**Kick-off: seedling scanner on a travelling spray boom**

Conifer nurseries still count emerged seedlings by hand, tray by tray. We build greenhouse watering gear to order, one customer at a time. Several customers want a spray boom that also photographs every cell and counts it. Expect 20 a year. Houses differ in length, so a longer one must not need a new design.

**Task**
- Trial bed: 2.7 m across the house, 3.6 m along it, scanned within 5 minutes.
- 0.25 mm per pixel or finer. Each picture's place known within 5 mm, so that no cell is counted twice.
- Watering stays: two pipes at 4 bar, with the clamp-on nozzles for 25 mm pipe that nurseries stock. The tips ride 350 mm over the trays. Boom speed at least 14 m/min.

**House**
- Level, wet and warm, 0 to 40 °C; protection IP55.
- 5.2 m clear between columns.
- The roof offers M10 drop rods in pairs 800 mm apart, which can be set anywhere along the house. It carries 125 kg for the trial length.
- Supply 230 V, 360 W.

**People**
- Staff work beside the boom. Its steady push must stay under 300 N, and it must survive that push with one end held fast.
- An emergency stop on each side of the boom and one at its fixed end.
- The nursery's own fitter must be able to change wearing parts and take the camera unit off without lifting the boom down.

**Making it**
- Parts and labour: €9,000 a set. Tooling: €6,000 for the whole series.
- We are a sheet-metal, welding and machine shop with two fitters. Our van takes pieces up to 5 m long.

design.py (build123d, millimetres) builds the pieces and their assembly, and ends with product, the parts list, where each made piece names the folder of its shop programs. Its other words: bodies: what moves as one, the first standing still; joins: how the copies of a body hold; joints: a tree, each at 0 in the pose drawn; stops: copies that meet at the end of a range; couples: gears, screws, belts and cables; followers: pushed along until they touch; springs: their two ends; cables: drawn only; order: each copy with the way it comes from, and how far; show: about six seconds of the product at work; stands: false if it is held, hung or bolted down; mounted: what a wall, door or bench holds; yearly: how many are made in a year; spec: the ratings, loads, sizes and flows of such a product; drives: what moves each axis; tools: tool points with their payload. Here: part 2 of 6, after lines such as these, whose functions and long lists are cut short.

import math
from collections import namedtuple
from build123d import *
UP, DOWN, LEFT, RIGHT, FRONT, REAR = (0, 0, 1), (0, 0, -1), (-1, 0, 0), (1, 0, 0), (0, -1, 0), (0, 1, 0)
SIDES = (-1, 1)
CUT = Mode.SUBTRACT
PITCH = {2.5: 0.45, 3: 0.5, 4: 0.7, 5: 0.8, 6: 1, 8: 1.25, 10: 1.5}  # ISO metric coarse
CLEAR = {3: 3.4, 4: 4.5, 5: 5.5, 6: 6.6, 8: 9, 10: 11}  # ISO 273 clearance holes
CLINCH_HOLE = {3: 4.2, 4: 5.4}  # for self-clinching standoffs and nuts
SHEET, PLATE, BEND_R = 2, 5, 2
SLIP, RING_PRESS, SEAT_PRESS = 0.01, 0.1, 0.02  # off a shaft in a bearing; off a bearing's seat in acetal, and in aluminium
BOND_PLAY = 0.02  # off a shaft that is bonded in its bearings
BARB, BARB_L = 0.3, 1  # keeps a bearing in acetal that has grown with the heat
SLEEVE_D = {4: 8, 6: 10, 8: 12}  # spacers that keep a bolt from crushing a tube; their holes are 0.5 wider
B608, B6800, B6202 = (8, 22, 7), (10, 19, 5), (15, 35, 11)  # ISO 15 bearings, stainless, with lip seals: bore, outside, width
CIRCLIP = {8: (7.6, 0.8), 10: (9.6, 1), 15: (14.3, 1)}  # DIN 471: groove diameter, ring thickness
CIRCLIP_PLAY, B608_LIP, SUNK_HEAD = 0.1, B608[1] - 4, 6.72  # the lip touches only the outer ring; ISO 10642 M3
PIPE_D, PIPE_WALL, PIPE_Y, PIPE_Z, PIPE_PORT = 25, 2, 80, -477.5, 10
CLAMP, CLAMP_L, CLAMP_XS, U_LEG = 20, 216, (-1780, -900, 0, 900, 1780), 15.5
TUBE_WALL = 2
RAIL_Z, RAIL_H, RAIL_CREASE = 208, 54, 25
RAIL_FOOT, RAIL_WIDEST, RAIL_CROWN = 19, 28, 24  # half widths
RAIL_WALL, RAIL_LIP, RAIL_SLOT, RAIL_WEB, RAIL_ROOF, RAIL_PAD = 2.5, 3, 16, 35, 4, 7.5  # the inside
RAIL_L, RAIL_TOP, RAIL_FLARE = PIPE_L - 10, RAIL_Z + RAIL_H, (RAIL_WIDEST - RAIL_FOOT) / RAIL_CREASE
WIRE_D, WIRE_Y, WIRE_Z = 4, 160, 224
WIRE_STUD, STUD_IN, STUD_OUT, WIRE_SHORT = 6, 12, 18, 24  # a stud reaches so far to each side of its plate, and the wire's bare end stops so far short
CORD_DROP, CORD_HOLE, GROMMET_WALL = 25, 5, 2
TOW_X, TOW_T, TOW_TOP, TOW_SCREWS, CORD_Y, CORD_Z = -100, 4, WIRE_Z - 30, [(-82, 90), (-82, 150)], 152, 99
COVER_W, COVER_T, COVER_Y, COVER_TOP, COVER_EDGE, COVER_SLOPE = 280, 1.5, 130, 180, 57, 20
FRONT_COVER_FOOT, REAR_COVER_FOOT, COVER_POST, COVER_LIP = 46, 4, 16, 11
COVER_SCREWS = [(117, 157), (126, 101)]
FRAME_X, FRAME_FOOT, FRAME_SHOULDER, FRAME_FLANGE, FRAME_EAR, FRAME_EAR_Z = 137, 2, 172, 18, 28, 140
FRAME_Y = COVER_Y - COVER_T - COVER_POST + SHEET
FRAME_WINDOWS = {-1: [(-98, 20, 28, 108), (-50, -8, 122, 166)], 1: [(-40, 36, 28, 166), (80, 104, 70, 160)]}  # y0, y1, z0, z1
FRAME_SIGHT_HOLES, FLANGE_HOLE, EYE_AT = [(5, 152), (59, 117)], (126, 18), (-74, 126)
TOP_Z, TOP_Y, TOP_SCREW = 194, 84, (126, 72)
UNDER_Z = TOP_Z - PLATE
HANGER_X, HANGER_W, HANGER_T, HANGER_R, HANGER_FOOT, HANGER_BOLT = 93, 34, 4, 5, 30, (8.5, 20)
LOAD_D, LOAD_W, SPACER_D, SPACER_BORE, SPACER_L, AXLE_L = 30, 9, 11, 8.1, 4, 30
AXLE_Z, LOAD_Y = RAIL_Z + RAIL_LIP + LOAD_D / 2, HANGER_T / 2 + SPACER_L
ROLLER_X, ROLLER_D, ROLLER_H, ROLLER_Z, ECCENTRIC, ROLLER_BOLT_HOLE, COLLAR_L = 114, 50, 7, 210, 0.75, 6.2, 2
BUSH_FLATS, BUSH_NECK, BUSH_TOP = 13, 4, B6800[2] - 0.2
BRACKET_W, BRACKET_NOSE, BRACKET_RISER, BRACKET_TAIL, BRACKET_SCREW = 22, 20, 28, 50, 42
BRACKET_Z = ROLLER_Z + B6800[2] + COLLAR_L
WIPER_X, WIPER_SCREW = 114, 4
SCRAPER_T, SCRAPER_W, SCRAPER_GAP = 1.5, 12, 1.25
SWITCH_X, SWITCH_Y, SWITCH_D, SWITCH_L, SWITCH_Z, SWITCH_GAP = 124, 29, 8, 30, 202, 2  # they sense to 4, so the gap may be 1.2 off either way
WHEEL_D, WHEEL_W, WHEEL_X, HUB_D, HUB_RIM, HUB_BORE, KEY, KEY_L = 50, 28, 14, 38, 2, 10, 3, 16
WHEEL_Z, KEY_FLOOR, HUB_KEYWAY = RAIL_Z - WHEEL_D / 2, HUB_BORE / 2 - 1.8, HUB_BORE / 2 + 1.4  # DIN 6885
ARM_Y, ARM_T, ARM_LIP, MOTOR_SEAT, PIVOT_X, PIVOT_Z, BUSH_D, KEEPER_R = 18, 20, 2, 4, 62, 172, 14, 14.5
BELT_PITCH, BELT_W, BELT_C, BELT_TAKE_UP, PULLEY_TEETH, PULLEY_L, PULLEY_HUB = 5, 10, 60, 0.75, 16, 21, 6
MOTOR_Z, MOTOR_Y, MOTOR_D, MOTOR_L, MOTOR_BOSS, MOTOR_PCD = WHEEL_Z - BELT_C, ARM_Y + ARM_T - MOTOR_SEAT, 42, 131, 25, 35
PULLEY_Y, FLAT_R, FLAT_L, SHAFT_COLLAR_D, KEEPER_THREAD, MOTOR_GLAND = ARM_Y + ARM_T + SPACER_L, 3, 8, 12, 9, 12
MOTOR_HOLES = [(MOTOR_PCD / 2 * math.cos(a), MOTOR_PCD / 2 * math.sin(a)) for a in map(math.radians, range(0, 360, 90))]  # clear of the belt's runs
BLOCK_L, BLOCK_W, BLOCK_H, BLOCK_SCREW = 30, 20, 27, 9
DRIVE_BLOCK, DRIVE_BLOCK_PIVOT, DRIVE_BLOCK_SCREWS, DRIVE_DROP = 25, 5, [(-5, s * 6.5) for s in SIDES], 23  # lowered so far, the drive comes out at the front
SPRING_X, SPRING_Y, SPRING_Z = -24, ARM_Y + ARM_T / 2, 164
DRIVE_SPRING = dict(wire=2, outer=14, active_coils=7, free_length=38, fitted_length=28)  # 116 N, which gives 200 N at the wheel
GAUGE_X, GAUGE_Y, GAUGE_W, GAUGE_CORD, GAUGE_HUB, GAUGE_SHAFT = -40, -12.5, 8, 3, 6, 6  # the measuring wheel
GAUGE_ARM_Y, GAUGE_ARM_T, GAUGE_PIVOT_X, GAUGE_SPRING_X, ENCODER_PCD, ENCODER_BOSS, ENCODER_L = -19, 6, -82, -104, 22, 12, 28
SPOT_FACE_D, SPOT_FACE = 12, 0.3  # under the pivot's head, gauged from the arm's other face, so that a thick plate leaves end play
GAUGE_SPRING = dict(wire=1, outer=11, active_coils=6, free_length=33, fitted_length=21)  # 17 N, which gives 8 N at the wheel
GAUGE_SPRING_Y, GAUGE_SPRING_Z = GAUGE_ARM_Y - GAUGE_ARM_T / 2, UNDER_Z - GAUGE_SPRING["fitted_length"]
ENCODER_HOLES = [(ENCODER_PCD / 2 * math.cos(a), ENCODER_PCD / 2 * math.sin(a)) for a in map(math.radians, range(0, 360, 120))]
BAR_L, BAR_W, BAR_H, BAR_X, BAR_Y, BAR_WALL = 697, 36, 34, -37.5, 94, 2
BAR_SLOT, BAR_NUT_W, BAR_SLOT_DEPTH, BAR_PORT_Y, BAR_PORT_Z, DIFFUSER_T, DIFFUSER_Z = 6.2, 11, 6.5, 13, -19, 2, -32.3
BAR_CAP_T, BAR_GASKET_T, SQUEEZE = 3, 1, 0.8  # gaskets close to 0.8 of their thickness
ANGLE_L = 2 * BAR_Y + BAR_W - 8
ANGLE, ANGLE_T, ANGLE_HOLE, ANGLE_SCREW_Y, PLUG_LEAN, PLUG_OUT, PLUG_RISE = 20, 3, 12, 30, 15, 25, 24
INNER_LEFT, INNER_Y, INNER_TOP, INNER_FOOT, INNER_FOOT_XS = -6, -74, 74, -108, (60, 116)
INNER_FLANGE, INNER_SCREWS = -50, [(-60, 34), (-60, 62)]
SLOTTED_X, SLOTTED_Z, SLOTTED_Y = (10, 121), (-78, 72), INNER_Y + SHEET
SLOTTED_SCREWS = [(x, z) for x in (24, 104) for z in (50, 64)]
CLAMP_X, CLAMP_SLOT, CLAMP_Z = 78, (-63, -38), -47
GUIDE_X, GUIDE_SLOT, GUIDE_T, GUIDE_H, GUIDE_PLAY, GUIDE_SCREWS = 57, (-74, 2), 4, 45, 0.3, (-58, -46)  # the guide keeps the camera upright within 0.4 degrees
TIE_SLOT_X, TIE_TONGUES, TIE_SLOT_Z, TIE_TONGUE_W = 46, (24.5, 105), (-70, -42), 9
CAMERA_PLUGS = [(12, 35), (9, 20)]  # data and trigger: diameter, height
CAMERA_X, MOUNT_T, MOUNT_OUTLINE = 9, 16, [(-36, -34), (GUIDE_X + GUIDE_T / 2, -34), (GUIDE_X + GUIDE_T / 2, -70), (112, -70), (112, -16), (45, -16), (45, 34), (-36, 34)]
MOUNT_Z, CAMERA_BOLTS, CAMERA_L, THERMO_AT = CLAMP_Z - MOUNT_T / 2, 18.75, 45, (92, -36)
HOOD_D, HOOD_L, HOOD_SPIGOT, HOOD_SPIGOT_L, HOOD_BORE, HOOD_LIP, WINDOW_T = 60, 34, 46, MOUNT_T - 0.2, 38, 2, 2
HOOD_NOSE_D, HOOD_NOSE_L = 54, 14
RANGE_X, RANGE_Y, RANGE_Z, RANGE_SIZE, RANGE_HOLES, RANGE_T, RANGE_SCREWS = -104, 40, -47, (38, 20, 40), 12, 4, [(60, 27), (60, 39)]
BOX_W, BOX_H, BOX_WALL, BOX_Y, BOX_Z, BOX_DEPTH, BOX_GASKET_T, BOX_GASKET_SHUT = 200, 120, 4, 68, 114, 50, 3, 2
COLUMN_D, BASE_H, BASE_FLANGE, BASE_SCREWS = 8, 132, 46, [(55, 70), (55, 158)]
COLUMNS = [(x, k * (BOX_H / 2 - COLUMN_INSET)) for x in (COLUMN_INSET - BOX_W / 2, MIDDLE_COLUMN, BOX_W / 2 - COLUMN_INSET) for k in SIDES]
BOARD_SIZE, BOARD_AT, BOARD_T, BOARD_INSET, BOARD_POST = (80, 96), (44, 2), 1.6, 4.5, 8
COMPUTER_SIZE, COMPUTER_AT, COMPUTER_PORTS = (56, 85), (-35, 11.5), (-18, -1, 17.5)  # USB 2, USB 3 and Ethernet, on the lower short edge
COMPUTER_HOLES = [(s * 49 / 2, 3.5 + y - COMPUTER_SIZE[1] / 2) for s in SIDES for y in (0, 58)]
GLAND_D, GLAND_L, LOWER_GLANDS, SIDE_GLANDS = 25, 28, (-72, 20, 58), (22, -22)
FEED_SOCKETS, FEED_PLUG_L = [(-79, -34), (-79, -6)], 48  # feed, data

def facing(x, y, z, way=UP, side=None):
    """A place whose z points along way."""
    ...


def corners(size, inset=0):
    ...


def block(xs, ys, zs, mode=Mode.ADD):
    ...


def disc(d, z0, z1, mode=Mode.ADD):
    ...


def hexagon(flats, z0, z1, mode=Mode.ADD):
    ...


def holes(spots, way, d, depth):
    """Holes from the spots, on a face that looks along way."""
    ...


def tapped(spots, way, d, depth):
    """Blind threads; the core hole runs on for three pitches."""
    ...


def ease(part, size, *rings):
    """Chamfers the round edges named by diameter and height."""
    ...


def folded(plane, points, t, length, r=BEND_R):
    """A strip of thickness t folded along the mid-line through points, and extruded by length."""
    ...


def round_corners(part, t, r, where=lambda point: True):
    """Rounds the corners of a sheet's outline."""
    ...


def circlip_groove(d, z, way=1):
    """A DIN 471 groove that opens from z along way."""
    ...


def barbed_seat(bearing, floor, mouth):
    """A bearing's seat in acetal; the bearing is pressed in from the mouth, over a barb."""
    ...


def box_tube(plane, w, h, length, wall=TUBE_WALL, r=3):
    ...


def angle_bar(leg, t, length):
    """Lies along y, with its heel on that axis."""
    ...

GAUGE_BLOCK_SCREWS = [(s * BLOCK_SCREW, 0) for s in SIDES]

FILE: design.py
def side_frame(hand):
    """A web with an upright flange for each cover, and a top flange; hand is -1 on the left."""
    x, y, bend = hand * (FRAME_X - SHEET / 2), FRAME_Y - SHEET / 2, BEND_R + SHEET
    ear, flange, outer = hand * (FRAME_X - FRAME_EAR), hand * (FRAME_X - FRAME_FLANGE), (hand, 0, 0)
    with BuildPart() as frame:
        folded(Plane.XY.offset(FRAME_FOOT), [(ear, -y), (x, -y), (x, y), (ear, y)], SHEET, FRAME_SHOULDER - FRAME_FOOT)
        block((ear, flange), (-FRAME_Y, FRAME_Y), (FRAME_FOOT, FRAME_EAR_Z), CUT)
        folded(Plane.XZ.offset(-TOP_Y), [(x, FRAME_SHOULDER), (x, UNDER_Z - SHEET / 2), (flange, UNDER_Z - SHEET / 2)], SHEET, 2 * TOP_Y)
        with BuildSketch(Plane.YZ.offset(x)):
            Polygon((bend - FRAME_Y, FRAME_SHOULDER), (FRAME_Y - bend, FRAME_SHOULDER), (TOP_Y, UNDER_Z - bend), (-TOP_Y, UNDER_Z - bend), align=None)
        extrude(amount=SHEET / 2, both=True)
        block((flange, hand * (SWITCH_X + 5)), (-SWITCH_Y - 6, SWITCH_Y + 6), (UNDER_Z - SHEET, UNDER_Z), CUT)
        round_corners(frame, SHEET, 2, lambda p: abs(p.X) < FRAME_X - bend - 1)
        with BuildSketch(Plane.YZ.offset(x)):
            for y0, y1, z0, z1 in FRAME_WINDOWS[hand]:
                with Locations((y0, z0)):
                    RectangleRounded(y1 - y0, z1 - z0, 6, align=Align.MIN)
        extrude(amount=SHEET, both=True, mode=CUT)
        for way in (FRONT, REAR):
            holes([(hand * u, way[1] * FRAME_Y, z) for u, z in COVER_SCREWS], way, CLINCH_HOLE[3], SHEET)
        holes([(hand * FLANGE_HOLE[0], -FRAME_Y, FLANGE_HOLE[1])], FRONT, 5, SHEET)
        holes([(hand * TOP_SCREW[0], s * TOP_SCREW[1], UNDER_Z) for s in SIDES], UP, CLINCH_HOLE[4], SHEET)
        through = [(BASE_SCREWS + (INNER_SCREWS if hand > 0 else RANGE_SCREWS), CLEAR[4]), ([(s * ANGLE_SCREW_Y, ANGLE_HOLE) for s in SIDES], CLINCH_HOLE[4])]
        for spots, d in through + [(FRAME_SIGHT_HOLES, 12), ([EYE_AT], CLEAR[6])] * (hand < 0):
            holes([(hand * FRAME_X, *spot) for spot in spots], outer, d, SHEET)
    return frame.part


def make_left_frame():
    return side_frame(-1)


def make_right_frame():
    return side_frame(1)


def cover(hand, foot, lip=0, nuts=()):
    """An upright face, with a roof that slopes up to the rollers and a lip turned in at its foot; hand is -1 in front."""
    y, knee = hand * (COVER_Y - COVER_T / 2), COVER_TOP - COVER_T / 2
    ridge = knee + (abs(y) - COVER_EDGE) * math.tan(math.radians(COVER_SLOPE))
    start = [(y - hand * lip, foot + COVER_T / 2), (y, foot + COVER_T / 2)] if lip else [(y, foot)]
    with BuildPart() as sheet:
        folded(Plane.YZ.offset(-COVER_W / 2), [*start, (y, knee), (hand * COVER_EDGE, ridge)], COVER_T, COVER_W)
        round_corners(sheet, COVER_T, 2)
        holes([(s * x, hand * COVER_Y, z) for x, z in COVER_SCREWS for s in SIDES], (0, hand, 0), CLEAR[3], COVER_T)
        if nuts:
            holes([(x, hand * COVER_Y, z) for x, z in nuts], (0, hand, 0), CLINCH_HOLE[4], COVER_T)
    return sheet.part


def make_front_cover():
    return cover(-1, FRONT_COVER_FOOT, COVER_LIP)


def make_rear_cover():
    return cover(1, REAR_COVER_FOOT, nuts=TOW_SCREWS)


def make_tow_arm():
    """Holds the tow cord, and pushes the gliders home by their heads. It stays under the wire, which sags 17, so the rear cover comes straight off."""
    (screw_x, low), (_, high) = TOW_SCREWS
    y, root, tip = COVER_Y + TOW_T / 2, WIRE_Y - 18, WIRE_Y + 20
    with BuildPart() as arm:
        folded(Plane.XY.offset(low - 14), [(screw_x + 10, y), (TOW_X, y), (TOW_X, tip)], TOW_T, high - low + 28, 5)
        block((TOW_X - TOW_T / 2, TOW_X + TOW_T / 2), (root, tip), (high, TOW_TOP))
        round_corners(arm, TOW_T, 2, lambda p: not high < p.Z < TOW_TOP - 1 or p.X > screw_x)
        holes([(x, COVER_Y, z) for x, z in TOW_SCREWS], FRONT, CLEAR[4], TOW_T)
        holes([(TOW_X - TOW_T / 2, CORD_Y, CORD_Z)], LEFT, CORD_HOLE + 2 * GROMMET_WALL, TOW_T)
    return arm.part


# ---------------------------------------------------------------- carriage: running gear


def make_wheel_hanger():
    """Stands on the top plate and reaches up through the rail's slot."""
    rise = AXLE_Z - TOP_Z
    with BuildPart() as hanger:
        folded(Plane.YZ.offset(-HANGER_W / 2), [(0, rise + 11), (0, HANGER_T / 2), (HANGER_FOOT, HANGER_T / 2)], HANGER_T, HANGER_W, HANGER_R)
        round_corners(hanger, HANGER_T, 4)
        holes([(s * HANGER_BOLT[0], HANGER_BOLT[1], HANGER_T) for s in SIDES], UP, CLEAR[6], HANGER_T)
        holes([(0, HANGER_T / 2, rise)], REAR, B608[0], HANGER_T)
    return hanger.part


def make_load_axle():
    """It is wider than the rail's slot, so it catches the carriage should a wheel break."""
    d = B608[0] - SLIP
    with BuildPart() as axle:
        disc(d, -AXLE_L / 2, AXLE_L / 2)
        ease(axle, 0.3, (d, -AXLE_L / 2), (d, AXLE_L / 2))
        for s in SIDES:
            circlip_groove(B608[0], s * (LOAD_Y + B608[2]), s)
    return axle.part


def make_load_wheel():
    with BuildPart() as wheel:
        disc(LOAD_D, -BARB_L, LOAD_W)
        barbed_seat(B608, B608[2], -BARB_L)
        disc(B608_LIP, 0, LOAD_W, CUT)
        ease(wheel, 0.5, (LOAD_D, -BARB_L), (LOAD_D, LOAD_W))
    return wheel.part


def make_spacer():
    with BuildPart() as spacer:
        disc(SPACER_D, 0, SPACER_L)
        disc(SPACER_BORE, 0, SPACER_L, CUT)
    return spacer.part


def make_guide_roller():
    """Its rim leans as the rail's flank does."""
    with BuildPart() as roller:
        with Locations((0, 0, -BARB_L)):
            Cone(ROLLER_D / 2, ROLLER_D / 2 - ROLLER_H * RAIL_FLARE, ROLLER_H, align=(Align.CENTER, Align.CENTER, Align.MIN))
        barbed_seat(B6800, B6800[2], -BARB_L)
        disc(B6800[1] - 3, 0, ROLLER_H, CUT)
    return roller.part


def roller_bush(throw):
    """Carries the roller's bearing at z = 0; the bolt's hole lies throw off its axis."""
    foot, d, top = TOP_Z - ROLLER_Z, B6800[0] - SLIP, BUSH_TOP
    with BuildPart() as bush:
        hexagon(BUSH_FLATS, foot, -BUSH_NECK)
        disc(12, -BUSH_NECK, 0)
        disc(d, 0, top)
        ease(bush, 0.3, (d, top))
        holes([(throw, 0, top)], UP, ROLLER_BOLT_HOLE, top - foot)
    return bush.part


def make_roller_bush():
    return roller_bush(0)


def make_eccentric_bush():
    """Turned with a 13 mm spanner, it takes the play out of the rear rollers"""
    return roller_bush(ECCENTRIC)


def make_roller_bracket():
    """Stands on the top plate and holds the upper end of the roller's bolt, which is its z axis."""
    top = BRACKET_Z - TOP_Z + SHEET / 2
    with BuildPart() as bracket:
        folded(Plane.XZ.offset(-BRACKET_W / 2), [(BRACKET_NOSE, top), (-BRACKET_RISER, top), (-BRACKET_RISER, SHEET / 2), (-BRACKET_TAIL, SHEET / 2)], SHEET, BRACKET_W)
        round_corners(bracket, SHEET, 4)
        holes([(0, 0, top + SHEET / 2)], UP, CLEAR[6], SHEET)
        holes([(-BRACKET_SCREW, 0, SHEET)], UP, CLEAR[4], SHEET)
    return bracket.part


def make_roller_scraper():
    """Lies under the roller's nut, at the origin; its finger hangs beside the rim and takes the dirt off."""
    x = ROLLER_D / 2 + SCRAPER_GAP + SCRAPER_T / 2
    with BuildPart() as scraper:
        folded(Plane.XZ.offset(-SCRAPER_W / 2), [(-7, SCRAPER_T / 2), (x, SCRAPER_T / 2), (x, ROLLER_Z - BARB_L - BRACKET_Z - SHEET)], SCRAPER_T, SCRAPER_W)
        round_corners(scraper, SCRAPER_T, 2)
        holes([(0, 0, SCRAPER_T)], UP, CLEAR[6], SCRAPER_T)
    return scraper.part


# ---------------------------------------------------------------- carriage: drive and measuring wheel


def pivot_block(length, width, screws, pivot, thread):
    with BuildPart() as body:
        block((-length / 2, length / 2), (-width / 2, width / 2), (-BLOCK_H, 0))
        tapped([(x, y, 0) for x, y in screws], UP, 5, 13)
        holes([(pivot, width / 2, PIVOT_Z - UNDER_Z)], REAR, thread, width)
    return body.part


def make_drive_block():
    """It lies behind the arm, so that the pivot is reached from the front."""
    return pivot_block(DRIVE_BLOCK, DRIVE_BLOCK, DRIVE_BLOCK_SCREWS, DRIVE_BLOCK_PIVOT, 8)


def make_measuring_block():
    return pivot_block(BLOCK_L, BLOCK_W, GAUGE_BLOCK_SCREWS, 0, 4)


ARM_PIVOT, ARM_SPRING = (PIVOT_X - WHEEL_X, WHEEL_Z - PIVOT_Z), (SPRING_X - WHEEL_X, WHEEL_Z - SPRING_Z)
ARM_STEP = BELT_C - MOTOR_D / 2 - 3


def make_swing_arm():
    """About the wheel's axis, with y toward the motor and the pulleys' side at z = 0."""
    (px, py), (sx, sy), half = ARM_PIVOT, ARM_SPRING, MOTOR_D / 2 + 3
    with BuildPart() as arm:
        with BuildSketch() as outline:
            Polygon((-20, -17), (20, -17), (20, py - 12), (px + 12, py - 12), (px + 12, py + 12), (half, ARM_STEP - 6), (half, BELT_C + half), (-half, BELT_C + half),
                    (-half, sy), (sx - 9, sy), (sx - 9, sy - 14), (-20, sy - 14), align=None)
            fillet(outline.vertices().filter_by(lambda v: v.X > sx), 6.5)
            fillet(outline.vertices().filter_by(lambda v: v.X < sx), 2)
        extrude(amount=-ARM_T)
        block((-half, half), (ARM_STEP, BELT_C + half), (-ARM_T, -MOTOR_SEAT), CUT)
        disc(B608[1] - SEAT_PRESS, ARM_LIP - ARM_T, 0, CUT)
        disc(B608_LIP, -ARM_T, 0, CUT)
        holes([(px, py, 0)], UP, BUSH_D, ARM_T)
        ease(arm, 0.3, (B608[1] - SEAT_PRESS, 0), (BUSH_D, 0))
        with BuildSketch(Plane.XY.shift_origin((0, BELT_C, 0))):  # the motor slides to tighten the belt
            SlotCenterToCenter(2 * BELT_TAKE_UP, MOTOR_BOSS + 0.2, rotation=90)
            with Locations(*MOTOR_HOLES):
                SlotCenterToCenter(2 * BELT_TAKE_UP, CLEAR[4], rotation=90)
        extrude(amount=-MOTOR_SEAT, mode=CUT)
        tapped([(s * KEEPER_R, 0, 0) for s in SIDES], UP, 4, KEEPER_THREAD)
        holes([(sx, sy, -ARM_T / 2)], REAR, 8, 14)
    return arm.part


def make_bearing_ring():
    with BuildPart() as ring:
        disc(B608[1] - 0.2, 0, SPACER_L)
        disc(B608_LIP, 0, SPACER_L, CUT)
    return ring.part


SHAFT_ENDS, SHAFT_COLLAR = (-WHEEL_W / 2 - 2.5, PULLEY_Y + PULLEY_L), (WHEEL_W / 2 + HUB_RIM, ARM_Y + ARM_LIP)


def make_drive_shaft():
    """z = 0 is the middle of the wheel."""
    (low, high), wheel, journal = SHAFT_ENDS, HUB_BORE - SLIP, B608[0] - BOND_PLAY
    with BuildPart() as shaft:
        disc(wheel, low, SHAFT_COLLAR[0])
        disc(SHAFT_COLLAR_D, *SHAFT_COLLAR)
        disc(journal, SHAFT_COLLAR[1], high)
        ease(shaft, 0.3, (wheel, low), (journal, high))
        circlip_groove(HUB_BORE, -WHEEL_W / 2, -1)
        with BuildSketch(Plane.YZ.offset(KEY_FLOOR)):
            SlotOverall(KEY_L, KEY, rotation=90)  # DIN 6885 key seat
        extrude(amount=KEY, mode=CUT)
        block((FLAT_R, 6), (-6, 6), (PULLEY_Y, PULLEY_Y + FLAT_L), CUT)  # for the pulley's set screw
    return shaft.part


def make_wheel_hub():
    low, high = -WHEEL_W / 2, WHEEL_W / 2 + HUB_RIM
    with BuildPart() as hub:
        disc(HUB_D, low, high)
        disc(HUB_D + 4, WHEEL_W / 2, high)
        disc(HUB_BORE, low, high, CUT)
        ease(hub, 0.5, (HUB_D, low), (HUB_BORE, low), (HUB_BORE, high))
        block((0, HUB_KEYWAY), (-KEY / 2, KEY / 2), (low, high), CUT)  # DIN 6885 keyway
    return hub.part


def make_tyre():
    """Polyurethane of 80 Shore A, bonded to the primed hub."""
    with BuildPart() as tyre:
        disc(WHEEL_D, -WHEEL_W / 2, WHEEL_W / 2)
        disc(HUB_D + 0.1, -WHEEL_W / 2, WHEEL_W / 2, CUT)
        ease(tyre, 0.5, (WHEEL_D, -WHEEL_W / 2), (WHEEL_D, WHEEL_W / 2))
    return tyre.part


def coil(wire, outer, fitted_length, **_):
    with BuildPart() as spring:
        disc(outer, 0, fitted_length)
        disc(outer - 2 * wire, 0, fitted_length, CUT)
    return spring.part


def make_drive_spring():
    return coil(**DRIVE_SPRING)


def make_measuring_spring():
    return coil(**GAUGE_SPRING)


def make_measuring_arm():
    """About the wheel's axis, with y up; the spring sits on the tang of its tail."""
    pivot, (sx, sy) = (GAUGE_PIVOT_X - GAUGE_X, PIVOT_Z - WHEEL_Z), (GAUGE_SPRING_X - GAUGE_X, GAUGE_SPRING_Z - WHEEL_Z)
    with BuildPart() as arm:
        with BuildSketch():
            Circle(16)
            SlotCenterPoint((pivot[0] / 2, pivot[1] / 2), pivot, 18)
            Polygon((sx - 7, sy), (sx - 7, sy - 8), (pivot[0], sy - 8), (0, -10), (pivot[0], sy), align=None)
            with Locations((sx, sy)):
                RectangleRounded(5, 12, 1.5)
        extrude(amount=GAUGE_ARM_T)
        holes([(*pivot, GAUGE_ARM_T)], UP, 5, GAUGE_ARM_T)
        holes([(*pivot, GAUGE_ARM_T)], UP, SPOT_FACE_D, SPOT_FACE)
        holes([(0, 0, GAUGE_ARM_T)], UP, ENCODER_BOSS + 0.3, GAUGE_ARM_T)
        holes([(x, y, GAUGE_ARM_T) for x, y in ENCODER_HOLES], UP, CLEAR[3], GAUGE_ARM_T)
    return arm.part


def make_measuring_wheel():
    """An O-ring, 42 x 3, is stretched on as its tyre."""
    rim, top = WHEEL_D - GAUGE_CORD, GAUGE_W / 2 + GAUGE_HUB
    with BuildPart() as wheel:
        disc(WHEEL_D - 2 * GAUGE_CORD, -GAUGE_W / 2, GAUGE_W / 2)
        for s in SIDES:
            disc(rim, s * GAUGE_CORD / 2, s * GAUGE_W / 2)
        disc(16, 0, top)
        disc(GAUGE_SHAFT, -GAUGE_W / 2, top, CUT)
        ease(wheel, 0.3, (rim, -GAUGE_W / 2), (rim, GAUGE_W / 2), (16, top), (GAUGE_SHAFT, -GAUGE_W / 2))
        holes([(8, 0, top - GAUGE_HUB / 2)], RIGHT, 3, 8)
    return wheel.part


# ---------------------------------------------------------------- carriage: light bars


def make_bar_bracket():
    with BuildPart() as bracket:
        angle_bar(ANGLE, ANGLE_T, ANGLE_L)
        holes([(ANGLE_HOLE, s * BAR_Y, ANGLE_T) for s in SIDES], UP, CLEAR[5], ANGLE_T)
        holes([(ANGLE_T, s * ANGLE_SCREW_Y, ANGLE_HOLE) for s in SIDES], RIGHT, CLEAR[4], ANGLE_T)
    return bracket.part


BAR_INSIDE, BAR_CEILING = BAR_W / 2 - BAR_WALL, -BAR_SLOT_DEPTH - BAR_WALL


def make_bar_body():
    """An extrusion with a nut slot on top, and inside it grooves for the LED strip and the diffuser, and two screw ports."""
    def patch(y0, y1, z0, z1, mode=Mode.ADD):
        with Locations(*[(s * (y0 + y1) / 2, (z0 + z1) / 2) for s in SIDES]):
            Rectangle(y1 - y0, z1 - z0, mode=mode)

    with BuildPart() as body:
        with BuildSketch(Plane.YZ):
            RectangleRounded(BAR_W, BAR_H, 1.5, align=(Align.CENTER, Align.MAX))
            patch(0, BAR_SLOT / 2, -BAR_WALL, 0, CUT)
            patch(0, BAR_NUT_W / 2 + 0.2, -BAR_SLOT_DEPTH, -BAR_WALL, CUT)
            patch(BAR_NUT_W / 2 + BAR_WALL, BAR_INSIDE, -BAR_SLOT_DEPTH, -BAR_WALL, CUT)
            patch(0, BAR_INSIDE, DIFFUSER_Z, BAR_CEILING, CUT)
            patch(0, BAR_INSIDE - 2, -BAR_H, DIFFUSER_Z, CUT)
            patch(BAR_INSIDE - 2, BAR_INSIDE, DIFFUSER_Z + DIFFUSER_T + 0.3, DIFFUSER_Z + DIFFUSER_T + 1.8)
            patch(BAR_INSIDE - 3, BAR_INSIDE, BAR_CEILING - 3.4, BAR_CEILING - 1.9)
            patch(BAR_PORT_Y - 2.5, BAR_INSIDE, BAR_PORT_Z - 3, BAR_PORT_Z + 3)
            with Locations(*[(s * BAR_PORT_Y, BAR_PORT_Z) for s in SIDES]):
                Circle((3 - PITCH[3]) / 2, mode=CUT)
            patch(0, BAR_PORT_Y, BAR_PORT_Z - 0.65, BAR_PORT_Z + 0.65, CUT)
            patch(BAR_W / 2 - 0.4, BAR_W / 2, 4.5 - BAR_H, 5.5 - BAR_H, CUT)  # the line along each side
        extrude(amount=BAR_L / 2, both=True)
        for way in (LEFT, RIGHT):
            holes([(way[0] * BAR_L / 2, s * BAR_PORT_Y, BAR_PORT_Z) for s in SIDES], way, 3, 10)
    return body.part


def bar_end(t):
    """The bar's outline, with its top at y = 0."""
    with BuildSketch() as outline:
        RectangleRounded(BAR_W, BAR_H, 1.5, align=(Align.CENTER, Align.MAX))
    extrude(outline.sketch, amount=t)


def make_bar_cap():
    with BuildPart() as cap:
        bar_end(BAR_CAP_T)
        with Locations(*[(s * BAR_PORT_Y, BAR_PORT_Z, BAR_CAP_T) for s in SIDES]):
            CounterSinkHole(CLEAR[3] / 2, SUNK_HEAD / 2, counter_sink_angle=90)  # ISO 10642
    return cap.part


def make_socket_cap():
    with BuildPart() as cap:
        add(make_bar_cap())
        holes([(0, BAR_PORT_Z, BAR_CAP_T)], UP, 12, BAR_CAP_T)  # M12 x 1
    return cap.part


def make_bar_gasket():
    with BuildPart() as gasket:
        bar_end(BAR_GASKET_T)
        holes([(s * BAR_PORT_Y, BAR_PORT_Z, BAR_GASKET_T) for s in SIDES], UP, CLEAR[3], BAR_GASKET_T)
        block((-BAR_NUT_W / 2, BAR_NUT_W / 2), (1 - BAR_SLOT_DEPTH, 0), (0, BAR_GASKET_T), CUT)  # the nut slot drains here
        with BuildSketch():
            with Locations((0, (BAR_CEILING + DIFFUSER_Z + DIFFUSER_T) / 2)):
                RectangleRounded(2 * BAR_PORT_Y - 7, BAR_CEILING - DIFFUSER_Z - DIFFUSER_T - 1, 2)
        extrude(amount=BAR_GASKET_T, mode=CUT)
    return gasket.part


# ---------------------------------------------------------------- carriage: sensors


def make_inner_plate():
    """Its foot lies on the front bar, and its flange on the right frame."""
    y, wall, bend = INNER_Y + SHEET / 2, FRAME_X - 1.5 * SHEET, BEND_R + SHEET
    with BuildPart() as plate:
        folded(Plane.YZ.offset(INNER_LEFT), [(INNER_FOOT, SHEET / 2), (y, SHEET / 2), (y, INNER_TOP)], SHEET, wall - 2 * bend - INNER_LEFT)
        folded(Plane.XY.offset(2 * bend), [(INNER_LEFT, y), (wall, y), (wall, INNER_FLANGE)], SHEET, INNER_TOP - 2 * bend)
        round_corners(plate, SHEET, 2, lambda p: p.Y < INNER_FOOT + 1 or p.Y > INNER_FLANGE - 1 or p.Z > INNER_TOP - 1 and p.X < 0)
        holes([(x, -BAR_Y, SHEET) for x in INNER_FOOT_XS], UP, CLEAR[5], SHEET)
        holes([(x, INNER_Y, z) for x, z in SLOTTED_SCREWS], FRONT, CLEAR[4], SHEET)
        holes([(wall + SHEET / 2, *spot) for spot in INNER_SCREWS], RIGHT, CLINCH_HOLE[4], SHEET)
    return plate.part


def make_slotted_bracket():
    (left, right), y, (low, high) = SLOTTED_X, SLOTTED_Y + SHEET / 2, TIE_SLOT_Z
    with BuildPart() as bracket:
        folded(Plane.XY.offset(SLOTTED_Z[0]), [(left, y), (right - SHEET / 2, y), (right - SHEET / 2, y + 20)], SHEET, SLOTTED_Z[1] - SLOTTED_Z[0])
        round_corners(bracket, SHEET, 2)
        with BuildSketch(Plane.XZ.offset(-y)):
            with Locations((CLAMP_X, sum(CLAMP_SLOT) / 2)):
                SlotCenterToCenter(CLAMP_SLOT[1] - CLAMP_SLOT[0], CLEAR[4], rotation=90)
            with Locations((GUIDE_X, sum(GUIDE_SLOT) / 2)):
                SlotOverall(GUIDE_SLOT[1] - GUIDE_SLOT[0], GUIDE_T + GUIDE_PLAY, rotation=90)
            with Locations((TIE_SLOT_X, (low + high) / 2)):
                SlotOverall(high - low, SHEET, rotation=90)
            for x in TIE_TONGUES:  # tongues for cable ties
                with Locations((x, low)):
                    RectangleRounded(TIE_TONGUE_W + SHEET, high - low + SHEET, 4, align=(Align.CENTER, Align.MIN))
                    with Locations((0, -5)):
                        RectangleRounded(TIE_TONGUE_W - SHEET, high - low + 5, 2, align=(Align.CENTER, Align.MIN), mode=CUT)
        extrude(amount=SHEET, both=True, mode=CUT)
        holes([(x, SLOTTED_Y, z) for x, z in SLOTTED_SCREWS], FRONT, CLINCH_HOLE[4], SHEET)
    return bracket.part


CAMERA_HOLES = corners((2 * CAMERA_BOLTS, 2 * CAMERA_BOLTS))


def make_camera_mount():
    with BuildPart() as mount:
        with BuildSketch() as outline:
            Polygon(*MOUNT_OUTLINE, align=None)
            fillet(outline.vertices(), 6.5)
        extrude(amount=MOUNT_T)
        holes([(CAMERA_X, 0, MOUNT_T)], UP, HOOD_SPIGOT, MOUNT_T)
        ease(mount, 0.5, (HOOD_SPIGOT, 0))
        holes([(CAMERA_X + x, y, MOUNT_T) for x, y in CAMERA_HOLES], UP, CLEAR[3], MOUNT_T)
        holes([(*THERMO_AT, MOUNT_T)], UP, 18, MOUNT_T)  # M18 x 1
        tapped([(CLAMP_X, SLOTTED_Y + SHEET, MOUNT_T / 2)], FRONT, 4, 12)
        tapped([(GUIDE_X + GUIDE_T / 2, y, MOUNT_T / 2) for y in GUIDE_SCREWS], LEFT, 4, 10)
    return mount.part


def make_camera_guide():
    """Screwed to the side of the mount's arm, with y up from its underside; the long edge runs in the bracket's long slot."""
    back = GUIDE_SCREWS[1] + 5
    with BuildPart() as guide:
        with BuildSketch() as outline:
            Polygon((SLOTTED_Y, 0), (back, 0), (back, MOUNT_T), (SLOTTED_Y + 8, GUIDE_H), (SLOTTED_Y, GUIDE_H), align=None)
            fillet(outline.vertices(), 1)
        extrude(amount=GUIDE_T)
        holes([(y, MOUNT_T / 2, GUIDE_T) for y in GUIDE_SCREWS], UP, CLEAR[4], GUIDE_T)
    return guide.part


HOOD_SEAL_D, HOOD_SEAL_SHUT = 41, 1.6  # an O-ring 41 x 2, squeezed by a fifth


def make_lens_hood():
    """Hangs under the mount, from z = 0; the window lies on its lip. Its spigot reaches through the mount and seals on the camera's flange."""
    spigot = HOOD_SPIGOT - 0.1
    with BuildPart() as hood:
        disc(HOOD_D, HOOD_NOSE_L - HOOD_L, 0)
        disc(HOOD_NOSE_D, -HOOD_L, 0)
        disc(spigot, 0, MOUNT_T - HOOD_SEAL_SHUT)
        disc(HOOD_SEAL_D, 0, HOOD_SPIGOT_L)
        disc(HOOD_BORE, HOOD_LIP - HOOD_L, HOOD_SPIGOT_L, CUT)
        disc(HOOD_BORE - 5, -HOOD_L, 0, CUT)
        ease(hood, 0.3, (spigot, MOUNT_T - HOOD_SEAL_SHUT), (HOOD_BORE, HOOD_SPIGOT_L))
        ease(hood, 2, (HOOD_NOSE_D, -HOOD_L))
        tapped([(x, y, 0) for x, y in CAMERA_HOLES], UP, 3, 8)
    return hood.part


def make_range_bracket():
    wall, y, (screw_y, top) = SHEET + RANGE_T / 2 - FRAME_X, RANGE_Y + RANGE_T / 2, RANGE_SCREWS[1]
    leg, face = (wall + 10, wall + 40), (RANGE_Y, RANGE_Y + RANGE_T)
    with BuildPart() as bracket:
        folded(Plane.XY.offset(ANGLE), [(wall, screw_y + 9), (wall, y), (leg[1], y)], RANGE_T, top + 7 - ANGLE, 5)
        block(leg, face, (RANGE_Z, top + 7))
        block((leg[0], RANGE_X + RANGE_SIZE[0] / 2 + 6), face, (RANGE_Z, RANGE_Z + RANGE_SIZE[2]))
        round_corners(bracket, RANGE_T, 2)
        holes([(wall - RANGE_T / 2, *spot) for spot in RANGE_SCREWS], LEFT, CLINCH_HOLE[4], RANGE_T)
        holes([(RANGE_X + s * RANGE_HOLES, RANGE_Y, RANGE_Z + RANGE_SIZE[2] / 2) for s in SIDES], FRONT, CLEAR[3], RANGE_T)
    return bracket.part


# ---------------------------------------------------------------- carriage: electronics box, about its middle

BOARD_SPOTS = [(BOARD_AT[0] + x, BOARD_AT[1] + z) for x, z in corners(BOARD_SIZE, BOARD_INSET)]
COMPUTER_SPOTS = [(COMPUTER_AT[0] + x, COMPUTER_AT[1] - y) for x, y in COMPUTER_HOLES]


def make_box_base():
    """It spans between the frames, which it braces, and takes up the computer's heat. Its inner face is at y = 0."""
    wall, y = FRAME_X - 1.5 * SHEET, -SHEET / 2
    with BuildPart() as base:
        folded(Plane.XY.offset(-BASE_H / 2), [(-wall, BASE_FLANGE - BOX_Y), (-wall, y), (wall, y), (wall, BASE_FLANGE - BOX_Y)], SHEET, BASE_H)
        round_corners(base, SHEET, 2)
        for spots, d in ((COLUMNS, CLEAR[4]), (BOARD_SPOTS + COMPUTER_SPOTS, CLINCH_HOLE[3]), (FEED_SOCKETS, 16.2)):
            holes([(x, 0, z) for x, z in spots], REAR, d, SHEET)
        for way in (LEFT, RIGHT):
            holes([(way[0] * (FRAME_X - SHEET), y - BOX_Y, z - BOX_Z) for y, z in BASE_SCREWS], way, CLINCH_HOLE[4], SHEET)
    return base.part


BOX_WALL_L = BOX_DEPTH - 2 * BOX_GASKET_SHUT


def make_box_wall():
    """A slice of rectangular tube, tapped M25 x 1.5 for the glands and M12 x 1.5 for the vent."""
    with BuildPart() as wall:
        box_tube(Plane.XZ, BOX_W, BOX_H, BOX_WALL_L, BOX_WALL, BOX_WALL)
        holes([(x, 0, -BOX_H / 2) for x in LOWER_GLANDS], DOWN, GLAND_D, BOX_WALL)
        holes([(BOX_W / 2, 0, z) for z in SIDE_GLANDS], RIGHT, GLAND_D, BOX_WALL)
        holes([(-BOX_W / 2, 0, 0)], LEFT, 12, BOX_WALL)
    return wall.part


def make_box_lid():
    with BuildPart() as lid:
        with BuildSketch():
            RectangleRounded(BOX_W + 2, BOX_H + 2, BOX_WALL + 1)
        extrude(amount=SHEET)
        holes([(x, y, SHEET) for x, y in COLUMNS], UP, CLEAR[4], SHEET)
    return lid.part


def make_box_gasket():
    """Closed-cell EPDM foam, which the columns let close by a third; solid rubber would bow the lid."""
    with BuildPart() as gasket:
        with BuildSketch():
            RectangleRounded(BOX_W, BOX_H, BOX_WALL)
            with BuildSketch(mode=CUT) as opening:
                Rectangle(BOX_W - 2 * BOX_WALL - 2, BOX_H - 2 * BOX_WALL - 2)
                chamfer(opening.vertices(), 15)
                with Locations(*COLUMNS[2:4]):
                    Circle(COLUMN_D / 2 + 3, mode=CUT)
        extrude(amount=BOX_GASKET_T)
        holes([(x, y, BOX_GASKET_T) for x, y in COLUMNS], UP, COLUMN_D, BOX_GASKET_T)
    return gasket.part


def make_control_board():
    with BuildPart() as board:
        with BuildSketch():
            Rectangle(*BOARD_SIZE)
        extrude(amount=BOARD_T)
        holes([(x, y, BOARD_T) for x, y in corners(BOARD_SIZE, BOARD_INSET)], UP, 3.2, BOARD_T)
    return board.part


# ---------------------------------------------------------------- standard parts

FLATS = {4: 7, 5: 8, 6: 10, 8: 13, 10: 16}
NUT_H = {4: 3.2, 5: 4.7, 6: 5.2, 8: 6.8}
LOCK_NUT_H = {4: 5, 5: 6.2, 6: 7, 8: 9.2}
WASHER = {4: (4.3, 9, 0.8), 5: (5.3, 10, 1), 6: (6.4, 12, 1.6), 10: (10.5, 20, 2)}  # ISO 7089


def make_cap_screw(d, length):
    head, key = {2.5: (4.5, 2), 3: (5.5, 2.5), 4: (7, 3), 5: (8.5, 4), 6: (10, 5)}[d]
    with BuildPart() as screw:
        disc(d, -length, 0)
        disc(head, 0, d)
        ease(screw, d / 10, (head, d), (d, -length))
        hexagon(key, 0.45 * d, d, CUT)
    return screw.part


def make_button_screw(d, length):
    head, key = {3: (5.7, 2), 4: (7.6, 2.5), 5: (9.5, 3), 6: (10.5, 4)}[d]
    high = 0.55 * d
    with BuildPart() as screw:
        with BuildSketch(Plane.XZ):
            with BuildLine():
                Polyline((0.65 * key, high), (0, high), (0, -length), (0.4 * d, -length), (d / 2, 0.1 * d - length), (d / 2, 0), (head / 2, 0), (head / 2, 0.15 * high))
                RadiusArc((head / 2, 0.15 * high), (0.65 * key, high), -0.6 * head)
            make_face()
        revolve(axis=Axis.Z)
        hexagon(key, 0.4 * high, high, CUT)
    return screw.part


def make_sunk_screw(length):
    with BuildPart() as screw:
        disc(3, -length, 0)
        Cone(1.5, 3.36, 1.86, align=(Align.CENTER, Align.CENTER, Align.MAX))
        hexagon(2, -1.2, 0, CUT)
    return screw.part


def make_set_screw(d, length):
    with BuildPart() as screw:
        disc(d, -length, 0)
        ease(screw, 0.12 * d, (d, -length))
        hexagon(d / 2, -d / 2, 0, CUT)
    return screw.part


def make_bolt(d, length):
    with BuildPart() as bolt:
        disc(d, -length, 0)
        ease(bolt, 0.075 * d, (d, -length))
        hexagon(FLATS[d], 0, {5: 3.5, 6: 4, 8: 5.3, 10: 6.4}[d])
    return bolt.part


def make_lock_nut(d):
    with BuildPart() as nut:
        hexagon(FLATS[d], 0, NUT_H[d])
        disc(0.94 * FLATS[d], 0, LOCK_NUT_H[d])
        disc(d, 0, 2 * d, CUT)
    return nut.part


def make_thin_nut(d, flats, high):
    with BuildPart() as nut:
        hexagon(flats, 0, high)
        disc(d, 0, high, CUT)
    return nut.part


def make_sleeve(bore, outside, length):
    with BuildPart() as sleeve:
        disc(outside, 0, length)
        disc(bore, 0, length, CUT)
    return sleeve.part


def make_clinch_nut():
    with BuildPart() as nut:
        disc(7.9, 0, 2)
        disc(CLINCH_HOLE[4], -0.9, 0)
        disc(4, -0.9, 2, CUT)
    return nut.part


def make_blind_standoff(d):
    with BuildPart() as standoff:
        disc(CLINCH_HOLE[3], 0, BOARD_POST)
        disc(d, BOARD_POST - 4, BOARD_POST, CUT)
    return standoff.part


RING_TERMINAL_HOLE = 6.4  # hole in the ring
RING_TERMINAL_B = 12  # ring's outer diameter
RING_TERMINAL_T = 0.8  # ring thickness
RING_TERMINAL_F = 11  # from the stud's axis to the sleeve
RING_TERMINAL_H = 10.5  # sleeve length
RING_TERMINAL_BARREL = 4.0  # barrel's outer diameter; its bore is BARREL - 2 T
RING_TERMINAL_BARRELL = 4.8  # barrel length
RING_TERMINAL_SLEEVE = 4.9  # sleeve diameter before crimping

def make_ring_terminal_terminal():
    with BuildPart() as terminal:
        with BuildSketch():
            Circle(RING_TERMINAL_B / 2)
            with Locations((RING_TERMINAL_F / 2 - 0.1, 0)):
                Rectangle(RING_TERMINAL_F - 0.2, 0.85 * RING_TERMINAL_BARREL)  # the neck, which runs into the barrel
            Circle(RING_TERMINAL_HOLE / 2, mode=Mode.SUBTRACT)
        extrude(amount=RING_TERMINAL_T)
        with BuildSketch(Plane.YZ.offset(RING_TERMINAL_F - 0.8)):
            with Locations((0, RING_TERMINAL_BARREL / 2)):
                Circle(RING_TERMINAL_BARREL / 2)
                Circle(RING_TERMINAL_BARREL / 2 - RING_TERMINAL_T, mode=Mode.SUBTRACT)
        extrude(amount=RING_TERMINAL_BARRELL)
    return terminal.part


def make_ring_terminal_sleeve():
    with BuildPart() as sleeve:
        with BuildSketch(Plane.YZ.offset(RING_TERMINAL_F)):
            with Locations((0, RING_TERMINAL_BARREL / 2)):
                Circle(RING_TERMINAL_SLEEVE / 2)
                Circle(RING_TERMINAL_BARREL / 2 + 0.03, mode=Mode.SUBTRACT)
        extrude(amount=RING_TERMINAL_H)
        fillet(sleeve.edges().filter_by(GeomType.CIRCLE).group_by(Axis.X)[-1].sort_by(SortBy.RADIUS)[-1], 0.2)
    return sleeve.part


def race(bearing):
    return bearing[0] + 0.32 * (bearing[1] - bearing[0])


def make_inner_ring(bearing):
    return make_sleeve(bearing[0], race(bearing), bearing[2])


def make_outer_ring(bearing):
    _, outside, width = bearing
    with BuildPart() as ring:
        add(make_sleeve(race(bearing) + 0.1, outside, width))
        ease(ring, 0.3, (outside, 0), (outside, width))
        for z in (0, width):
            disc(outside - 3.5, z - 0.3, z + 0.3, CUT)  # the lip seals lie back
    return ring.part


def make_circlip(d):
    (groove, t), lug = CIRCLIP[d], 3.2
    with BuildPart() as ring:
        with BuildSketch():
            with Locations((0, 0.3)):
                Circle(groove / 2 + 0.15 * d)
            with Locations((0, -groove / 2 - 0.6)):
                RectangleRounded(6.6, lug + 0.6, 1)
            Circle(groove / 2, mode=CUT)
            Rectangle(1.8, d + lug, align=(Align.CENTER, Align.MAX), mode=CUT)
            with Locations(*[(s * 2.1, -groove / 2 - 1.2) for s in SIDES]):
                Circle(0.6, mode=CUT)
        extrude(amount=t)
    return ring.part


SHOULDER_SCREWS = {10: (20.2, 8, 13, 16, 7), 5: (6.2, 4, 8, 9, 4)}  # ISO 7379: shoulder's length, thread, its length, head, its height


def make_shoulder_screw(d):
    """Its shoulder seats at z = 0."""
    length, thread, reach, head, high = SHOULDER_SCREWS[d]
    with BuildPart() as screw:
        disc(thread, -reach, 0)
        disc(d - 0.03, 0, length)
        disc(head, length, length + high)
        ease(screw, 0.4, (head, length + high), (thread, -reach))
        hexagon(d / 2, length + high / 2, length + high, CUT)
    return screw.part


def make_key():
    with BuildPart() as key:
        with BuildSketch():
            SlotOverall(KEY_L, KEY)
        extrude(amount=KEY)
    return key.part


def make_slot_nut():
    with BuildPart() as nut:
        block((-8, 8), (-BAR_NUT_W / 2, BAR_NUT_W / 2), (-4, 0))
        disc(5, -4, 0, CUT)
    return nut.part


EYES = {6: (17, 16, 11, 3), 8: (20, 20, 14, 4)}  # collar; the ring's middle, radius and half thickness


def make_eye_bolt(d, length):
    collar, middle, r, half = EYES[d]
    with BuildPart() as bolt:
        disc(d, -length, 0)
        disc(collar, 0, 4)
        with Locations(facing(0, 0, middle, FRONT)):
            Torus(r, half)
    return bolt.part


def make_tie_mount():
    with BuildPart() as mount:
        block((-7, 12), (-6, 6), (0, SHEET))
        block((7, 12), (-6, 6), (0, 6))
        block((7, 12), (-3, 3), (2, 4), CUT)
        disc(CLEAR[5], 0, SHEET, CUT)
    return mount.part


U_TOP = PIPE_D / 2 + CLAMP + 10


def make_u_bolt():
    with BuildPart() as bolt:
        with BuildLine(Plane.YZ):
            Line((-U_LEG, U_TOP), (-U_LEG, 0))
            ThreePointArc((-U_LEG, 0), (0, -U_LEG), (U_LEG, 0))
            Line((U_LEG, 0), (U_LEG, U_TOP))
        with BuildSketch(Plane((0, -U_LEG, U_TOP))):
            Circle(3)
        sweep()
    return bolt.part


def make_buffer(d, stud, length):
    with BuildPart() as buffer:
        disc(d, 0, d)
        fillet(buffer.edges().sort_by(Axis.Z)[-1], d / 6)
        disc(stud, -length, 0)
    return buffer.part


def make_guide_wire(length):
    """Between plates that lie length apart, middle to middle; the end at +z is bare, and is cut to suit."""
    with BuildPart() as wire:
        disc(WIRE_D, -length / 2, length / 2 - WIRE_SHORT)
        disc(WIRE_STUD, -length / 2 - STUD_OUT, STUD_IN - length / 2)
    return wire.part


def make_wire_stud():
    """Its sleeve is crimped on the wire with hand tongs; z = 0 is the middle of the plate."""
    with BuildPart() as stud:
        disc(WIRE_STUD, -STUD_IN, STUD_OUT)
        hexagon(7, -WIRE_SHORT - 22, -STUD_IN)
        disc(WIRE_D, -WIRE_SHORT - 22, -WIRE_SHORT, CUT)
    return stud.part


def make_gland(spots):
    """Its seal is slit and comes out, and the body then passes a plug of 20: leads go in ready made."""
    with BuildPart() as gland:
        disc(30, 8, GLAND_L)
        fillet(gland.edges().sort_by(Axis.Z)[-1], 4)
        disc(GLAND_D, -8, 8)
        hexagon(30, 0, 5)
        hexagon(30, 8, 19)
        disc(20, -8, 10, CUT)
        holes([(x, y, GLAND_L) for x, y in spots], UP, 5.2, GLAND_L)
    return gland.part


def make_feed_socket(d):
    """Its M16 body goes through the wall, and its plug screws on at d."""
    with BuildPart() as socket:
        disc(16, -14, 0)
        hexagon(19, 0, 3)
        disc(d, 3, 13)
        disc(d - 3.5, 5, 13, CUT)
    return socket.part


def make_feed_plug(d):
    with BuildPart() as plug:
        disc(d + 4, 4, 18)
        disc(d + 2, 18, FEED_PLUG_L - 12)
        disc(d - 2, 18, FEED_PLUG_L)
        ease(plug, 0.5, (d + 4, 4), (d + 4, 18))
        disc(d, 4, 13, CUT)
    return plug.part


def make_tube_spacer(d, across):
    return make_sleeve(d + 0.3, SLEEVE_D[d], across - TUBE_WALL)


def make_grommet(bore, t=PLATE):
    with BuildPart() as grommet:
        disc(bore + 2 * GROMMET_WALL, -t / 2, t / 2)
        for s in SIDES:
            disc(bore + 2 * GROMMET_WALL + 1.4, s * t / 2, s * (t / 2 + 2))
        disc(bore, -t, t, CUT)
    return grommet.part


def make_vent():
    with BuildPart() as vent:
        disc(12, -6, 0)
        hexagon(15, 0, 3)
        disc(14, 3, 7)
    return vent.part


# ---------------------------------------------------------------- bought units


def make_scan_motor():
    """Gearbox face at z = 0, with a lip seal on the shaft; then the motor in its sleeve, and the sealed cap over brushes and encoder."""
    with BuildPart() as motor:
        disc(MOTOR_D, -50, 0)
        disc(MOTOR_D - 0.6, 24 - MOTOR_L, -50)
        disc(MOTOR_D, -MOTOR_L, 24 - MOTOR_L)
        disc(MOTOR_BOSS, 0, 2.5)
        ease(motor, 0.5, (MOTOR_D, 0), (MOTOR_D, -MOTOR_L))
        with Locations(facing(-MOTOR_D / 2, 0, MOTOR_GLAND - MOTOR_L, LEFT)):
            disc(13, -2, MOTOR_GLAND)
        holes([(x, y, 0) for x, y in MOTOR_HOLES], UP, 4, 8)
        disc(8.1, -8, 2.5, CUT)
    return motor.part


def make_scan_motor_shaft():
    with BuildPart() as shaft:
        disc(8, -8, 22)
        ease(shaft, 0.4, (8, 22))
        block((FLAT_R, 5), (-5, 5), (6, 22), CUT)
    return shaft.part


def make_pulley():
    """T5, for a belt of 10; its set screw lies along x."""
    tips = PULLEY_TEETH * BELT_PITCH / math.pi - 0.85
    with BuildPart() as pulley:
        disc(18, 0, PULLEY_HUB)
        disc(28, PULLEY_HUB, PULLEY_HUB + 1.5)
        disc(28, PULLEY_L - 1.5, PULLEY_L)
        with BuildSketch(Plane.XY.offset(PULLEY_HUB + 1.5)):
            Circle(tips / 2)
            with PolarLocations(tips / 2, PULLEY_TEETH, 180 / PULLEY_TEETH):
                Polygon((0.3, 1.7), (-1.95, 0.9), (-1.95, -0.9), (0.3, -1.7), align=None, mode=CUT)
        extrude(amount=PULLEY_L - PULLEY_HUB - 3)
        disc(8, 0, PULLEY_L, CUT)
        holes([(9, 0, PULLEY_HUB / 2)], RIGHT, 4, 9)
    return pulley.part


BELT_TEETH = PULLEY_TEETH + 2 * BELT_C // BELT_PITCH


def make_belt():
    """Round two like pulleys, at the origin and at x = BELT_C."""
    r, half = PULLEY_TEETH * BELT_PITCH / (2 * math.pi), BELT_TEETH * BELT_PITCH / 2

    def point(along, out):
        if along >= half:
            x, y = point(along - half, out)
            return BELT_C - x, -y
        turn = max(along - BELT_C, 0) / r
        return min(along, BELT_C) + (r + out) * math.sin(turn), (r + out) * math.cos(turn)

    with BuildPart() as belt:
        with BuildSketch():
            with Locations((BELT_C / 2, 0)):
                SlotCenterToCenter(BELT_C, 2 * r + 1)
            tooth = ((-1.33, -0.4), (-0.89, -1.7), (0.89, -1.7), (1.33, -0.4))
            Polygon(*[point((k + 0.5) * BELT_PITCH + u, out) for k in range(BELT_TEETH) for u, out in tooth][::-1], align=None, mode=CUT)
        extrude(amount=BELT_W / 2, both=True)
    return belt.part


def make_encoder():
    with BuildPart() as encoder:
        disc(30, -ENCODER_L, 0)
        disc(ENCODER_BOSS, 0, 3)
        ease(encoder, 1, (30, -ENCODER_L))
        holes([(x, y, 0) for x, y in ENCODER_HOLES], UP, 3, 6)
        disc(GAUGE_SHAFT + 0.1, -10, 3, CUT)
    return encoder.part


def make_encoder_shaft():
    with BuildPart() as shaft:
        disc(GAUGE_SHAFT, -10, 22)
        block((GAUGE_SHAFT / 2 - 0.5, 5), (-5, 5), (14, 22), CUT)
    return shaft.part


def make_wiper():
    """A tuft for each lip of the rail."""
    with BuildPart() as wiper:
        block((-3, 3), (-RAIL_FOOT, RAIL_FOOT), (0, 3))
        for s in SIDES:
            block((-3, 3), (s * RAIL_SLOT / 2, s * RAIL_FOOT), (0, 7))
            block((-1.5, 1.5), (s * (RAIL_SLOT / 2 + 1), s * (RAIL_FOOT - 1)), (0, RAIL_Z - TOP_Z))
        holes([(0, s * WIPER_SCREW, 3) for s in SIDES], UP, CLEAR[3], 3)
    return wiper.part


def make_led_strip():
    """Its back lies at z = 0, and its lamps look down."""
    with BuildPart() as strip:
        block((0.5 - BAR_L / 2, BAR_L / 2 - 0.5), (0.3 - BAR_INSIDE, BAR_INSIDE - 0.3), (-1.6, 0))
        with GridLocations(32, 0, 21, 1):
            block((-2.5, 2.5), (-2.5, 2.5), (-3, -1.6))
    return strip.part


def make_diffuser():
    """Glass, bedded in silicone; acrylic would outgrow the bar by 0.8 in the heat, and tear its seals."""
    with BuildPart() as diffuser:
        with BuildSketch():
            Rectangle(BAR_L, 2 * BAR_INSIDE - 0.5)
        extrude(amount=DIFFUSER_T)
    return diffuser.part


def make_bar_socket():
    with BuildPart() as socket:
        disc(12, -6, 12)
        hexagon(14, 0, 3)
        disc(8.5, 4, 12, CUT)
    return socket.part


def make_plug_nut():
    with BuildPart() as nut:
        disc(14.5, 4, 15)
        ease(nut, 0.5, (14.5, 4), (14.5, 15))
        disc(12, 4, 12, CUT)
    return nut.part


def make_plug():
    """On the socket's axis; its neck rises along x and leans outward."""
    with BuildPart() as plug:
        disc(14, 15, PLUG_OUT + 7)
        fillet(plug.edges().sort_by(Axis.Z)[-1], 2)
        with Locations(Location((0, 0, PLUG_OUT - 1), (0, 90 - PLUG_LEAN, 0))):
            Cone(6.5, 4, PLUG_RISE, align=(Align.CENTER, Align.CENTER, Align.MIN))
    return plug.part


def make_camera():
    """C-mount, 1 inch x 32, in a front flange at z = 0."""
    with BuildPart() as camera:
        with BuildSketch():
            RectangleRounded(50, 50, 4)
        extrude(amount=4)
        with BuildSketch():
            RectangleRounded(29, 29, 2)
        extrude(amount=CAMERA_L)
        holes([(x, y, 4) for x, y in CAMERA_HOLES], UP, CLEAR[3], 4)
        disc(25.4, 0, 6, CUT)
        for d, z in CAMERA_PLUGS:  # the leads' locking plugs
            with Locations(facing(-14.5, 0, z, LEFT)):
                disc(d, 0, 14)
    return camera.part


def make_lens():
    with BuildPart() as lens:
        disc(25.4, 0, 4)
        disc(29, -40, 0)
        disc(31, -14, -6)
        disc(31, -30, -20)
        disc(24, -40, -38, CUT)
    return lens.part


def make_window():
    with BuildPart() as window:
        disc(HOOD_BORE - 0.3, 0, WINDOW_T)
    return window.part


def make_o_ring(bore, cord):
    with BuildPart() as ring:
        Torus((bore + cord) / 2, cord / 2)
    return ring.part


def make_barrel_sensor(d, below, above, flats=0):
    with BuildPart() as sensor:
        disc(d, -below, above)
        ease(sensor, 0.8, (d, -below), (d, above))
        if flats:
            hexagon(flats, 0, 4)
    return sensor.part


def make_range_sensor():
    """Its back lies at y = 0, and it looks down from z = 0."""
    w, d, h = RANGE_SIZE
    with BuildPart() as sensor:
        block((-w / 2, w / 2), (-d, 0), (0, h))
        fillet(sensor.edges().filter_by(Axis.Z), 2)
        holes([(s * 8, -d / 2, 0) for s in SIDES], DOWN, 11, 1)
        holes([(s * RANGE_HOLES, 0, h / 2) for s in SIDES], REAR, 3, 8)
    return sensor.part


def make_computer():
    """Its heat spreader lies under it, and its sockets along the +y edge, two of them with their leads' angled plugs."""
    w, h = COMPUTER_SIZE
    with BuildPart() as computer:
        with BuildSketch():
            RectangleRounded(w, h, 3)
        extrude(amount=BOARD_T)
        holes([(x, y, BOARD_T) for x, y in COMPUTER_HOLES], UP, 2.7, BOARD_T)
        block((-20, 20), (-30, 12), (SHEET - BOARD_POST, 0))
        for x in COMPUTER_PORTS:
            block((x - 7.5, x + 7.5), (h / 2 - 17, h / 2 + 2), (0, 16))
        for x in COMPUTER_PORTS[1:]:
            block((x - 7, x + 7), (h / 2, h / 2 + 16), (3, 14))
        block((1 - w / 2, 6 - w / 2), (-35, 15), (0, 10))  # header
        block((-4, 11), (-20, -5), (0, 3.5))
    return computer.part
